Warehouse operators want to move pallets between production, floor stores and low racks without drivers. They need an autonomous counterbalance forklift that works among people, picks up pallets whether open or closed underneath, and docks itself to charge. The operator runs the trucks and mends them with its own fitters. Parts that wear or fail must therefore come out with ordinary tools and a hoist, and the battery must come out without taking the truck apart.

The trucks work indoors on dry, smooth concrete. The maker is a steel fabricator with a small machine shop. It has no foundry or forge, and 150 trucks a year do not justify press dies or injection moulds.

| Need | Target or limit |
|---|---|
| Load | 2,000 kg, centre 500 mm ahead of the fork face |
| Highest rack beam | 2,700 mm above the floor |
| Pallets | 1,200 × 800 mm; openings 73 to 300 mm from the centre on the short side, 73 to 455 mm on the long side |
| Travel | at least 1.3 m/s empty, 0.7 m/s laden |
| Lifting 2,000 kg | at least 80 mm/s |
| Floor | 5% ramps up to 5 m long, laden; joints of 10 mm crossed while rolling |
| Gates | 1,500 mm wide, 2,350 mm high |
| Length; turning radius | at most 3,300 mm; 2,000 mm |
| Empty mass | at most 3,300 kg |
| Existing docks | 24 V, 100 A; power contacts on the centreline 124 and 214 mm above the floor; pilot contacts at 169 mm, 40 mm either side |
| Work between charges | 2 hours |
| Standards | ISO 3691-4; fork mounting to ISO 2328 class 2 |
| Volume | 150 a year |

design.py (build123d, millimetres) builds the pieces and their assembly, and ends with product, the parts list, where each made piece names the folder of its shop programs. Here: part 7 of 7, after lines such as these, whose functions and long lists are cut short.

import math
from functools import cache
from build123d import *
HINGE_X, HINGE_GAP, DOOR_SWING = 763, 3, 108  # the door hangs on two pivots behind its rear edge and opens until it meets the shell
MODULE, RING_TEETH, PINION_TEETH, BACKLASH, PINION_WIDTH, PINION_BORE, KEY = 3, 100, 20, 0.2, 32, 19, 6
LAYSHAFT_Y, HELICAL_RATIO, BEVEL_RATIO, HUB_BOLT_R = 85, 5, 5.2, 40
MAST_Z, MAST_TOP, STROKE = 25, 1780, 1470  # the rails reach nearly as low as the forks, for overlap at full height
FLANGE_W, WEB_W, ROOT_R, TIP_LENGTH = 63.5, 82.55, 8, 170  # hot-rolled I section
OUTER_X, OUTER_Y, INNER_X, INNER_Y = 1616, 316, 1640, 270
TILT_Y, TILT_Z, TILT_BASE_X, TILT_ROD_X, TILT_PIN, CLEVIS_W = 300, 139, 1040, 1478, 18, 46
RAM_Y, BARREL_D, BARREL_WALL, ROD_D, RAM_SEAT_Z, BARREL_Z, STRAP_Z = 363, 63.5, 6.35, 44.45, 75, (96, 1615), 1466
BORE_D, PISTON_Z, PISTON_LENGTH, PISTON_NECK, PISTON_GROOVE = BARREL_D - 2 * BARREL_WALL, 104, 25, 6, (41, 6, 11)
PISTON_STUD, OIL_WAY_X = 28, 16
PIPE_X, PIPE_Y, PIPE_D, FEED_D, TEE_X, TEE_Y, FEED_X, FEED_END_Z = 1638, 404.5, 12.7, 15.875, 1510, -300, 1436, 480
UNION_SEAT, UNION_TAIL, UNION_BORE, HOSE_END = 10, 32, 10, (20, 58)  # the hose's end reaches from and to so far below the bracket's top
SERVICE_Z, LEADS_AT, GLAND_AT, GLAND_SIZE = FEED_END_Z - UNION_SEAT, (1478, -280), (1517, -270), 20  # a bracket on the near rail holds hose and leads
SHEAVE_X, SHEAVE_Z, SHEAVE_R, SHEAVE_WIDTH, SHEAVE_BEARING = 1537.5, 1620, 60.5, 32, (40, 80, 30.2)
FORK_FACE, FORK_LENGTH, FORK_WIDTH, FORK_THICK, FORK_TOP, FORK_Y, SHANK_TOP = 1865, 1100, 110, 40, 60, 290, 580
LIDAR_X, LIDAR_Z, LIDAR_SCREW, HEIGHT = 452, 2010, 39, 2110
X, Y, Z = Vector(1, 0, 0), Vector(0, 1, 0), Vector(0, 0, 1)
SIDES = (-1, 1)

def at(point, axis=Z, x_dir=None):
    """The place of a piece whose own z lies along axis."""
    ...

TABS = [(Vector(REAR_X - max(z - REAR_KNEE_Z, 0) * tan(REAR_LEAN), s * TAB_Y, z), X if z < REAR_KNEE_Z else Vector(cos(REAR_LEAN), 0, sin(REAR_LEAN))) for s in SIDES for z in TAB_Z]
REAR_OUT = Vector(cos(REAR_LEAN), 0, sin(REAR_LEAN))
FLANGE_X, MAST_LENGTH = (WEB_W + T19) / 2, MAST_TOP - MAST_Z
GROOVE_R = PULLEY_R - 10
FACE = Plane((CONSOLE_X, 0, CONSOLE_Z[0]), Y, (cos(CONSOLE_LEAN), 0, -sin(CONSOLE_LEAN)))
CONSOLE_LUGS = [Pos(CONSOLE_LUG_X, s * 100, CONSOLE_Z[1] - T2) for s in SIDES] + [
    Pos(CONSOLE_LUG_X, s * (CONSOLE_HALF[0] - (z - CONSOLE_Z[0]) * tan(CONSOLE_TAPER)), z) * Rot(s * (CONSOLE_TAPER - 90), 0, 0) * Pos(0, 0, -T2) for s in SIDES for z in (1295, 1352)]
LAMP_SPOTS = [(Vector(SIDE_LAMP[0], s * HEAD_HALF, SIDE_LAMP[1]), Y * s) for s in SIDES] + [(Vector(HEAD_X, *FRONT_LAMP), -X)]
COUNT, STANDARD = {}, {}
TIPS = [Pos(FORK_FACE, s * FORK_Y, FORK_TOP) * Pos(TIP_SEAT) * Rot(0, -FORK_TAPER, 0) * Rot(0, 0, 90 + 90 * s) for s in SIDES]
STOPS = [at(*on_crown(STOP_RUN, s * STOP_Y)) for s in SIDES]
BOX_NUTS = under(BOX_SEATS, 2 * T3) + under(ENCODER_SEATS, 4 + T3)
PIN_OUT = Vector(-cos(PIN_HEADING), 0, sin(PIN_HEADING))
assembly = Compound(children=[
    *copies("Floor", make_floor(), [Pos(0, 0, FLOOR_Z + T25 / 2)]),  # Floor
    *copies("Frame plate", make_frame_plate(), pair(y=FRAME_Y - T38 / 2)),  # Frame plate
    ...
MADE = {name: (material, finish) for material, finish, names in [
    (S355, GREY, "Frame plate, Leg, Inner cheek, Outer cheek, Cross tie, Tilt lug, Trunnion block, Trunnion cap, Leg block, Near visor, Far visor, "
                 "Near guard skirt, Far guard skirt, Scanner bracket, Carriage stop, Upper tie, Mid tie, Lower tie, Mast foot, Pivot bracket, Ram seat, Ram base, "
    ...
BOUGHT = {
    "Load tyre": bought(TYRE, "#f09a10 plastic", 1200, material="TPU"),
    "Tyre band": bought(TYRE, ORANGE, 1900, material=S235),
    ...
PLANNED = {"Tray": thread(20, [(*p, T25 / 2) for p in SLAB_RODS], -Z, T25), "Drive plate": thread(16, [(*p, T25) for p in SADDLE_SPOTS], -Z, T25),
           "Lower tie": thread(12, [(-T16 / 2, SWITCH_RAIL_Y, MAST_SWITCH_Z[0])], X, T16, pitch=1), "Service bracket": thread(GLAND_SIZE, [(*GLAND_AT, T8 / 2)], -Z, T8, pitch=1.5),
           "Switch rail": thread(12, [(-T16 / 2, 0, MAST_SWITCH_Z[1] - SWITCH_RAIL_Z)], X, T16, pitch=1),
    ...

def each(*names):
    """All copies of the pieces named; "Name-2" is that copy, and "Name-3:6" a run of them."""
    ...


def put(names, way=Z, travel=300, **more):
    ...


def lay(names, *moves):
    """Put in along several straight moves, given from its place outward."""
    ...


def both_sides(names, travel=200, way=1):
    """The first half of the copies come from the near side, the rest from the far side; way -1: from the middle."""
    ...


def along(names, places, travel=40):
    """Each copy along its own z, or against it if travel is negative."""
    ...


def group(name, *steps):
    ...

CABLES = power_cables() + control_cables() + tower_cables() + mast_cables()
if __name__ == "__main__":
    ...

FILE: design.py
    def fork_steps(n, s):
        tip = Plane(TIPS[n - 1])
        return [group(f"fork {n}", put(f"Fork-{n}, Conduit-{n}"),
                      put(f"Conduit bush-{2 * n - 1}", -X, 12), put(f"Conduit bush-{2 * n}", X, 12), put(f"Tip shoe-{n}", -tip.z_dir, 40), put(f"Shoe screw-{4 * n - 3}:{4 * n}", -tip.z_dir, 20), put(f"Tip sensor-{n}", tip.z_dir, 40),
                      put(f"Sensor screw-{2 * n - 1}:{2 * n}", tip.y_dir, 20), put(f"Flap switch-{n}", -X, 70), put(f"Switch nut-{n}", X, 30)),
                lay(f"@fork {n}", -Y * s * FORK_Y, Z * 15, X * 200), put(f"Fork latch-{n}, Fork pin-{n}", Z, 90),
                group(f"flap {n}", put(f"Pallet flap-{n}"), put(f"Flap stop-{2 * n - 1}:{2 * n}", -X, 20), put(f"Drag nut-{n + 2}", X, 8)), lay(f"@flap {n}", Z * 25, X * 150),
                put(f"Flap screw-{2 * n - 1}:{2 * n}", -X, 20)]

    def on_both(steps, *near_and_far):
        return [step for n, s in enumerate(SIDES, 1) for step in steps(n, s, *[words[n - 1] for words in near_and_far])]

    def hoist(stroke):
        """The rams' stroke, and the turn that chains and leads give their idling wheels."""
        wheels = {"near sheave": SHEAVE_R, "far sheave": SHEAVE_R, "lead pulley": GROOVE_R + 6}
        return {"lift": stroke, **{name: -math.degrees(stroke / radius) for name, radius in wheels.items()}}

    FACE_OUT = -FACE.z_dir
    # Each screw that goes into a thread of metal gets medium thread locker, and the piston's stud the strong grade
    ORDER = group(
        "truck",
        # the welded chassis
        put("Floor"), put("Bulkhead"), put("Frame plate"), put("Cross tie"), put("Drive web, Charge post"), put("Drive plate", -X, 500),
        group("rear beam", put("Rear beam"), put("Tilt lug", X, 80)), put("@rear beam"),  # the lugs are reamed in line on the beam, before it is welded in
        put("Tower shelf"), both_sides("Near shell, Far shell", 400), put("Panel tab", X, 100), put("Door strip", Y, 20), put("Door", -Y, 100), put("Hinge eye, Hinge pin", Y, 20),
        both_sides("Inner cheek"), both_sides(HOODS), both_sides("Well shield"),
        both_sides("Outer cheek"), both_sides("Leg block"), both_sides("Leg"), put("Trunnion block"), put("Box wall"), along("Box nut", BOX_NUTS, 8), put("Slot strip"), put("Box roof"),
        edge_steps("Power grommet, Gap grommet, Pin grommet, Floor grommet, Hood grommet, Duct trim, Beam trim, Window trim"),
        # wheels and counterweight
        on_both(wheel_steps), put("Tip pad", -Z, 80), put("Pad washer", -Z, 60), put("Pad screw", -Z, 110),
        lay("Nose weight", Z * 250, -X * 500), put("Floor weight", Z, 1100),
        lay("Weight washer-1:4", Z * 100, -X * 500), lay("Nose weight screw", Z * 250, -X * 500), put("Weight washer-5:6", Z, 1100), put("Floor weight screw", Z, 1100),
        put("Tray", Z, 950), put("Tray screw", Z, 60), [put(slab, Z, 900) for slab in each("Wide slab, Narrow slab")], put("Tie rod", Z, 800), put("Tie washer", Z, 60), put("Tie nut", Z, 60),
        put("Battery keeper, Battery slide", Z, 900), put("Keeper screw, Slide screw", Z, 900),
        # the battery is lowered in here; in service it slides out at the door
        lay("Battery", -Y * 20, Z * 900), put("Battery screw, Battery stop", Z, 900), put("Door latch, Lock barrel", -Y, 40), put("Latch screw", -Y, 20),
        put("Latch cam", Y, 30), put("Cam washer", Y, 20), put("Cam screw", Y, 20),
        # controls and hydraulic unit
        group("rack", put("Control rack"), put("Computer nut, Module nut", -Z, 8)), put("@rack", Z, 200), put("Rack screw", X, 20),
        put("Navigation computer, Safety controller, Network switch, Converter, Inertial sensor, Board spacer", Z, 200), put("Computer screw, Module screw", Z, 20),
        put("Interface board", Z, 200), put("Board screw", Z, 20),
        group("panel", put("Power panel"), put("Motor controller, Steering driver, Contactor, Main fuse, Fuse block, Charge contactor, Charge fuse, Sense fuse, Key relay", -X, 50),
              put("Controller screw, Switchgear screw", -X, 20)),
        put("@panel", -X, 550), put("Power panel screw", -X, 20), put("Power unit", -X, 550), put("Pump screw", -X, 25),
        # drive and steering
        group("drive unit", put("Gearbox, Gearbox input, Gearbox layshaft, Gearbox output"), put("Slewing inner, Slewing gear", Z, 100), put("Ring screw", Z, 60),
              put("Drive wheel", -Y, 200), put("Wheel screw", -Y, 50)),
        put("@drive unit", -Z, 420), lay("Race screw", Z * 60, -X * 450), lay("Traction stator, Traction rotor, Traction brake, Traction encoder", Z * 60, -X * 450),
        [lay(names, Z * 30, Y * s * 80, -X * 450) for names, s in (("Motor screw-1:2", 1), ("Motor screw-3:4", -1))],
        group("steering", put("Steering motor, Steering shaft"), put("Steering pinion", -Z, 40), put("Pinion washer", -Z, 20), put("Pinion screw", -Z, 20)),
        put("@steering", Z, 120), lay("Angle encoder, Angle pinion", Z * 100, -X * 450), put("Steering screw-1:4", Z, 700), lay("Steering screw-5:8", Z * 100, -X * 450),
        [put(block, Z, 500) for block in each("Saddle weight")], put("Saddle rod", Z, 370), put("Saddle washer", Z, 40), put("Saddle nut", Z, 40),
        # charging plate, bumper and guards
        group("charger", put("Charge block"), put("Charge bar, Pilot contact", -X, 20), put("Pilot screw", -X, 30), put("Pilot nut-1:4", X, 30), put("Pilot lug", X, 20),
              put("Pilot nut-5:6", X, 20), put("Bar screw, Slotted screw", -X, 30), put("Bar nut, Charge stud", X, 30), put("Charge panel", X, 60),
              put("Block screw", -X, 30), put("Charge lug", X, 20), put("Lug washer", X, 20), put("Lug screw", X, 20)),
        put("@charger", -X, 80), put("Charge screw", -X, 20),
        group("bumper", put("Bumper carrier"), put("Bumper rim"), put("Scanner bracket-1:2"), put("Near visor, Far visor"), edge_steps("Rim grommet"), put("Safety edge", -X),
              put("Carrier pad", Z, 20), put("Carrier pad screw", Z, 20),
              both_sides("Left strip", 40), both_sides("Right strip", 40), both_sides("Strip cap", 40), both_sides("Strip screw", 30), scanner_steps(1), scanner_steps(2)),
        put("@bumper", -X, 900), put("Carrier screw", -Z, 25), on_both(guard_steps, ("Near guard skirt", "Far guard skirt")),
        lay("Terminal box", X * 30, -Y * 100), put("Slot screw", -X, 20), put("Height encoder", -Y, 130), put("Encoder screw", -Y, 20),
        put("Box lid", -Y, 40), put("Box screw", -Y, 20),
        # the mast
        both_sides("Tilt bush-1:2", 40, -1), [put(f"Tilt barrel-{n}, Tilt rod-{n}", X, 560) for n in (1, 2)], both_sides("Tilt pin-1:2", 60, -1), put("Tilt clip-1:2", Z, 30),
        on_both(ram_steps, ("Near elbow", "Far elbow")),
        group("inner mast", put(INNER_RAILS), put("Head plate", -X), put("Sheave hanger, Pulley hanger, Stop pad, Tie block", -X), put("Head gusset", -X), put("Head band", -X),
              put("Inner tie", -X), both_sides("Carriage stop-1:2", 50, -1), roller_steps(3, 4), on_both(sheave_steps, ("Lead pulley", "Hose pulley"))),
        group("carriage", put("Carriage cheek"), put("Upper bar, Lower bar", X), put("Upper lip, Lower lip", X), put("Backrest pad", X), put("Switch lug", -Z, 60), put("Apron", -X), put("Chain lug", -X),
              both_sides("Carriage stop-3:4", 50), roller_steps(5, 10), edge_steps("Apron grommet"),
              put("Carriage junction, Pallet camera", X, 250), put("Apron screw", X, 250), put("Hose bracket, Lead step", -X, 100), put("Bracket screw", -X, 20),
              put("Fork switch", -X, 70), put("Switch nut-3:4", -X, 60),
              put("Lead clamp-2", -Z, 150), lay("Clamp screw-3:4", -X * 50, -Z * 150)),
        group("mast", put(OUTER_RAILS), put("Upper tie, Mid tie, Mast foot", -X), put("Lower tie, Pivot bracket", -X), both_sides("Trunnion", 50),
              put("Near shield, Far shield", Z), put("Switch rail", X), both_sides("Ram seat", 100),
              put("Service bracket", -X), put("Clamp plate-1", Z, 50), both_sides("Clamp plate-2:3", 100), roller_steps(1, 2), both_sides("Tilt bush-3:4", 40, -1),
              [lay(f"@ram {n}", Z * 20, Y * s * 150) for n, s in enumerate(SIDES, 1)], both_sides("Ram strap", 90), both_sides("Strap screw", 20),
              group("anchors", put("Chain anchor"), put("Anchor lock nut", -Z, 160)), put("@anchors", Z, 160), put("Anchor nut", -Z, 130),
              edge_steps("Service grommet"), put("Cable gland, Bulkhead union", Z, 50), put("Union lock nut", -Z, 40), put("Hose end", -Z, 40),
              group("tee", put("Tee block"), put("Feed pipe", -X, 100)), lay("@tee", Z * 25, -X * 150), put("Tee screw", Z, 60), put("Pipe clamp-1", Z, 40),
              both_sides("Near pipe, Far pipe", 750), [lay(f"Pipe clamp-{n}", -Z * 35, -X * 10, Y * s * 150) for n, s in enumerate(SIDES, 2)],
              lay("Pipe clamp-4", Z * 15, -X * 200), lay("Pipe screw-1", Z * 44, -X * 200), put("Pipe clamp-5:6", X, 60), put("Pipe screw-2:3", X, 60), put("Pressure transducer", Z, 30),
              put("Mast switch", -X, 60), put("Mast switch nut", -X, 60),
              put("Lead clamp-1", -X, 40), put("Clamp screw-1:2", -X, 50), lay("@inner mast", Z * (MAST_LENGTH - TIP_LENGTH + 8), X * 300), put("Rod screw", Z, 60), lay("@carriage", -Z * 620, X * 300),
              {"put": each("Chain end"), "in_place": "threaded"}, both_sides("Chain pin-1:2", 40, -1), both_sides("Chain pin-3:4", 40, -1),
              put("Chain clip", -X, 15), both_sides("Trunnion bush", 50)),
        put("Bush dowel, Cap dowel", Z, 300), lay("@mast", Z * 60, X * 500), [step for n, s in enumerate(SIDES, 1) for step in (lay(f"Trunnion cap-{n}", Z * 35, Y * s * 200), lay(f"Cap screw-{2 * n - 1}:{2 * n}", Z * 76, Y * s * 200))],
        [lay(f"Grease nipple-{n}", Z * 15, Y * s * 200) for n, s in enumerate(SIDES, 1)], both_sides("Tilt pin-3:4", 60, -1), put("Tilt clip-3:4", Z, 30),
        # forks and backrest
        on_both(fork_steps), group("chain tray", put("Chain tray"), put("Drag nut-1:2", -Z, 8)), lay("@chain tray", Z * 60, X * 300),
        put("Chain tray screw", Z, 20), put("Drag chain", Z, 60), put("Drag screw", Z, 40), put("Drag end screw", -X, 18),
        group("backrest", put("Backrest hoop"), put("Backrest post", X), put("Backrest rail", X), put("Backrest bar", X)), put("@backrest", X), both_sides("Backrest screw", 30),
        # tower and covers
        group("tower", put("Tower foot"), put("Tower column"), put("Console nut", X, 8), put("Tower back", X), put("Tower top")), put("@tower"), put("Foot screw", Z, 30), edge_steps("Shelf trim"),
        put("Antenna", Z, 100), put("Antenna screw", Z, 30),
        group("rear", put("Rear panel"), put("Deck nut", -REAR_OUT, 8)), put("@rear", X, 100), along("Rear screw", [at(*tab) for tab in TABS], 20),
        group("deck", put("Top cover"), put("Cover fastener", Z, 60), along("Stop button", STOPS, 60), along("Panel nut-9:10", STOPS, -50)),
        lay("@deck", Z * 5, X * 160, Z * 900), put("Fastener screw", Z, 60), put("Cover washer-3:4", REAR_OUT, 20), put("Deck screw", REAR_OUT, 20),
        group("nose", put("Nose cover"), put("Nose insert", Z - X, 50), put("Nose pin", -PIN_OUT, 20)), lay("@nose", Z * 20, -X * 450), put("Cover washer-1:2", -X, 30), put("Nose screw", -X, 30),
        group("console back", put("Console back"), put("Console lug", -X, 40)), put("@console back", -X, 60), put("Console screw", -X, 20), edge_steps("Console grommet"),
        group("console", put("Console rim"), put("Console panel", -X, 100), put("Console frame", FACE_OUT, 30), put("Screen, Screen glass", FACE_OUT, 60), put("Screen screw", -FACE_OUT, 20),
              put("Key switch, Reset button, Start button, Release button, Service port, Mode selector", FACE_OUT, 60), put("Panel nut-1:8", -FACE_OUT, 45)),
        put("@console", -X, 120), along("Rim screw", CONSOLE_LUGS, 20), put("Beacon base, Beacon lens", -X, 50), put("Beacon screw", -X, 12),
        group("stand", put("Lidar stand"), put("Lidar nut", -Z, 8)),
        group("head", put("Head floor"), put("Head hoop"), put("Lid post"), put("@stand"), edge_steps("Scanner grommet-5, Head grommet, Lamp grommet"),
              put("Speaker", Z, 130), put("Head junction", Z, 100), both_sides("Junction screw", 20),
              put("Camera body, Camera lens", -X, 40), put("Camera screw", X, 12),
              [step for k, (_, out) in enumerate(LAMP_SPOTS, 1) for step in (put(f"Line lamp-{k}, Line lens-{k}", out, 40), put(f"Lamp screw-{k}", -out, 15))]),
        put("@head", Z, 100), put("Head screw", Z, 20), edge_steps("Head trim"), put("Lidar base, Lidar head", Z, 100), put("Lidar screw", Z, 70), put("Head lid", Z, 100), put("Lid screw", Z, 20),
    )["steps"]

    product = {
        "name": "FLT-CB-102 autonomous counterbalance forklift",
        "yearly": 150,
        "pieces": {
            **{name: {"folder": name.lower().replace(" ", "_"), "material": material, "finish": finish, **({"threads": PLANNED[name]} if name in PLANNED else {})}
               for name, (material, finish) in MADE.items()},
            **BOUGHT, **{name: {"bought": size} for name, size in STANDARD.items()}},
        "bodies": BODIES,
        "joins": JOINS,
        "joints": JOINTS,
        "stops": [{"joint": "lift", "at": 0, "between": ["Ram piston-1", "Ram base-1"]}, {"joint": "lift", "at": STROKE, "between": ["Ram piston-1", "Ram gland-1"]},
                  {"joint": "door", "at": 0, "between": ["Door-1", "Door strip-1"]}, {"joint": "door", "at": DOOR_SWING, "between": ["Door-1", "Near shell-1"]}],
        "loops": [{"between": [f"{side} tilt rod", "outer mast"], "at": [TILT_ROD_X, s * TILT_Y, TILT_Z], "axis": list(Y)} for s, side in zip(SIDES, ("near", "far"))],
        "couples": [
            {"follows": "pinion", "drive": "steer", "ratio": -RING_TEETH / PINION_TEETH, "between": ["Steering pinion-1", "Slewing gear-1"]},
            {"follows": "angle pinion", "drive": "steer", "ratio": -RING_TEETH / PINION_TEETH, "between": ["Angle pinion-1", "Slewing gear-1"]},
            {"follows": "layshaft", "drive": "drive", "ratio": BEVEL_RATIO, "between": ["Gearbox layshaft-1", "Gearbox output-1"], "unit": True},
            {"follows": "rotor", "drive": "layshaft", "ratio": -HELICAL_RATIO, "between": ["Gearbox input-1", "Gearbox layshaft-1"], "unit": True},
            {"follows": "carriage", "drive": "lift", "ratio": 1, "cable": True}],  # two leaf chains over the sheaves
        "rolls": {"along": list(X), "wheels": [["drive", "Drive wheel-1"], ["near wheel", "Load tyre-1"], ["far wheel", "Load tyre-2"]], "driven_by": "drive"},
        "drives": [
            {"joint": "drive", "by": ["Traction stator-1", "Traction rotor-1"], "rated": 173, "peak": 480, "speed": 690, "brake": True},  # 7 N m x 26 x 0.95
            {"joint": "steer", "by": ["Steering motor-1", "Steering shaft-1"], "rated": 216, "peak": 600, "speed": 90},  # 1.27 N m x 40 x 5 x 0.85
            {"joint": "lift", "by": ["Ram barrel-1", "Ram piston-1"], "rated": 50700, "peak": 56700, "speed": 50, "brake": True},  # two pistons at 12.5 and 14 MPa; the brake is a poppet valve
            {"joint": "tilt", "by": ["Tilt barrel-1", "Tilt rod-1"], "rated": 30200, "peak": 34500, "speed": 1.5, "brake": True}],  # two ring faces on an arm of 801; the brake is a holding valve
        "tools": [{"on": "Fork-1", "at": [FORK_FACE + 500, 0, FORK_TOP], "payload_kg": 2000}],
        "cables": CABLES,
        "order": ORDER,
        "show": [{"move": {"drive": 270}, "seconds": 1.2}, {"move": hoist(150), "seconds": 0.6}, {"move": {"tilt": -4}, "seconds": 0.6},
                 {"move": {"drive": 0}, "seconds": 1.2}, {"move": {"tilt": 0, "steer": 60}, "seconds": 0.7}, {"move": {**hoist(STROKE), "steer": 0}, "seconds": 2}],
        "carries": [{"on": each("Fork"), "newtons": 19620}],
        "spec": {"size": [2965, None, HEIGHT], "grams": 2900000, "volts": 24,
                 "flows": [{"of": "oil", "bar": 140, "in": [FEED_X, TEE_Y, SERVICE_Z - HOSE_END[1] + 5], "out": [OUTER_X + OIL_WAY_X, s * RAM_Y, PISTON_Z - 5], "bore": 6} for s in SIDES]},
    }
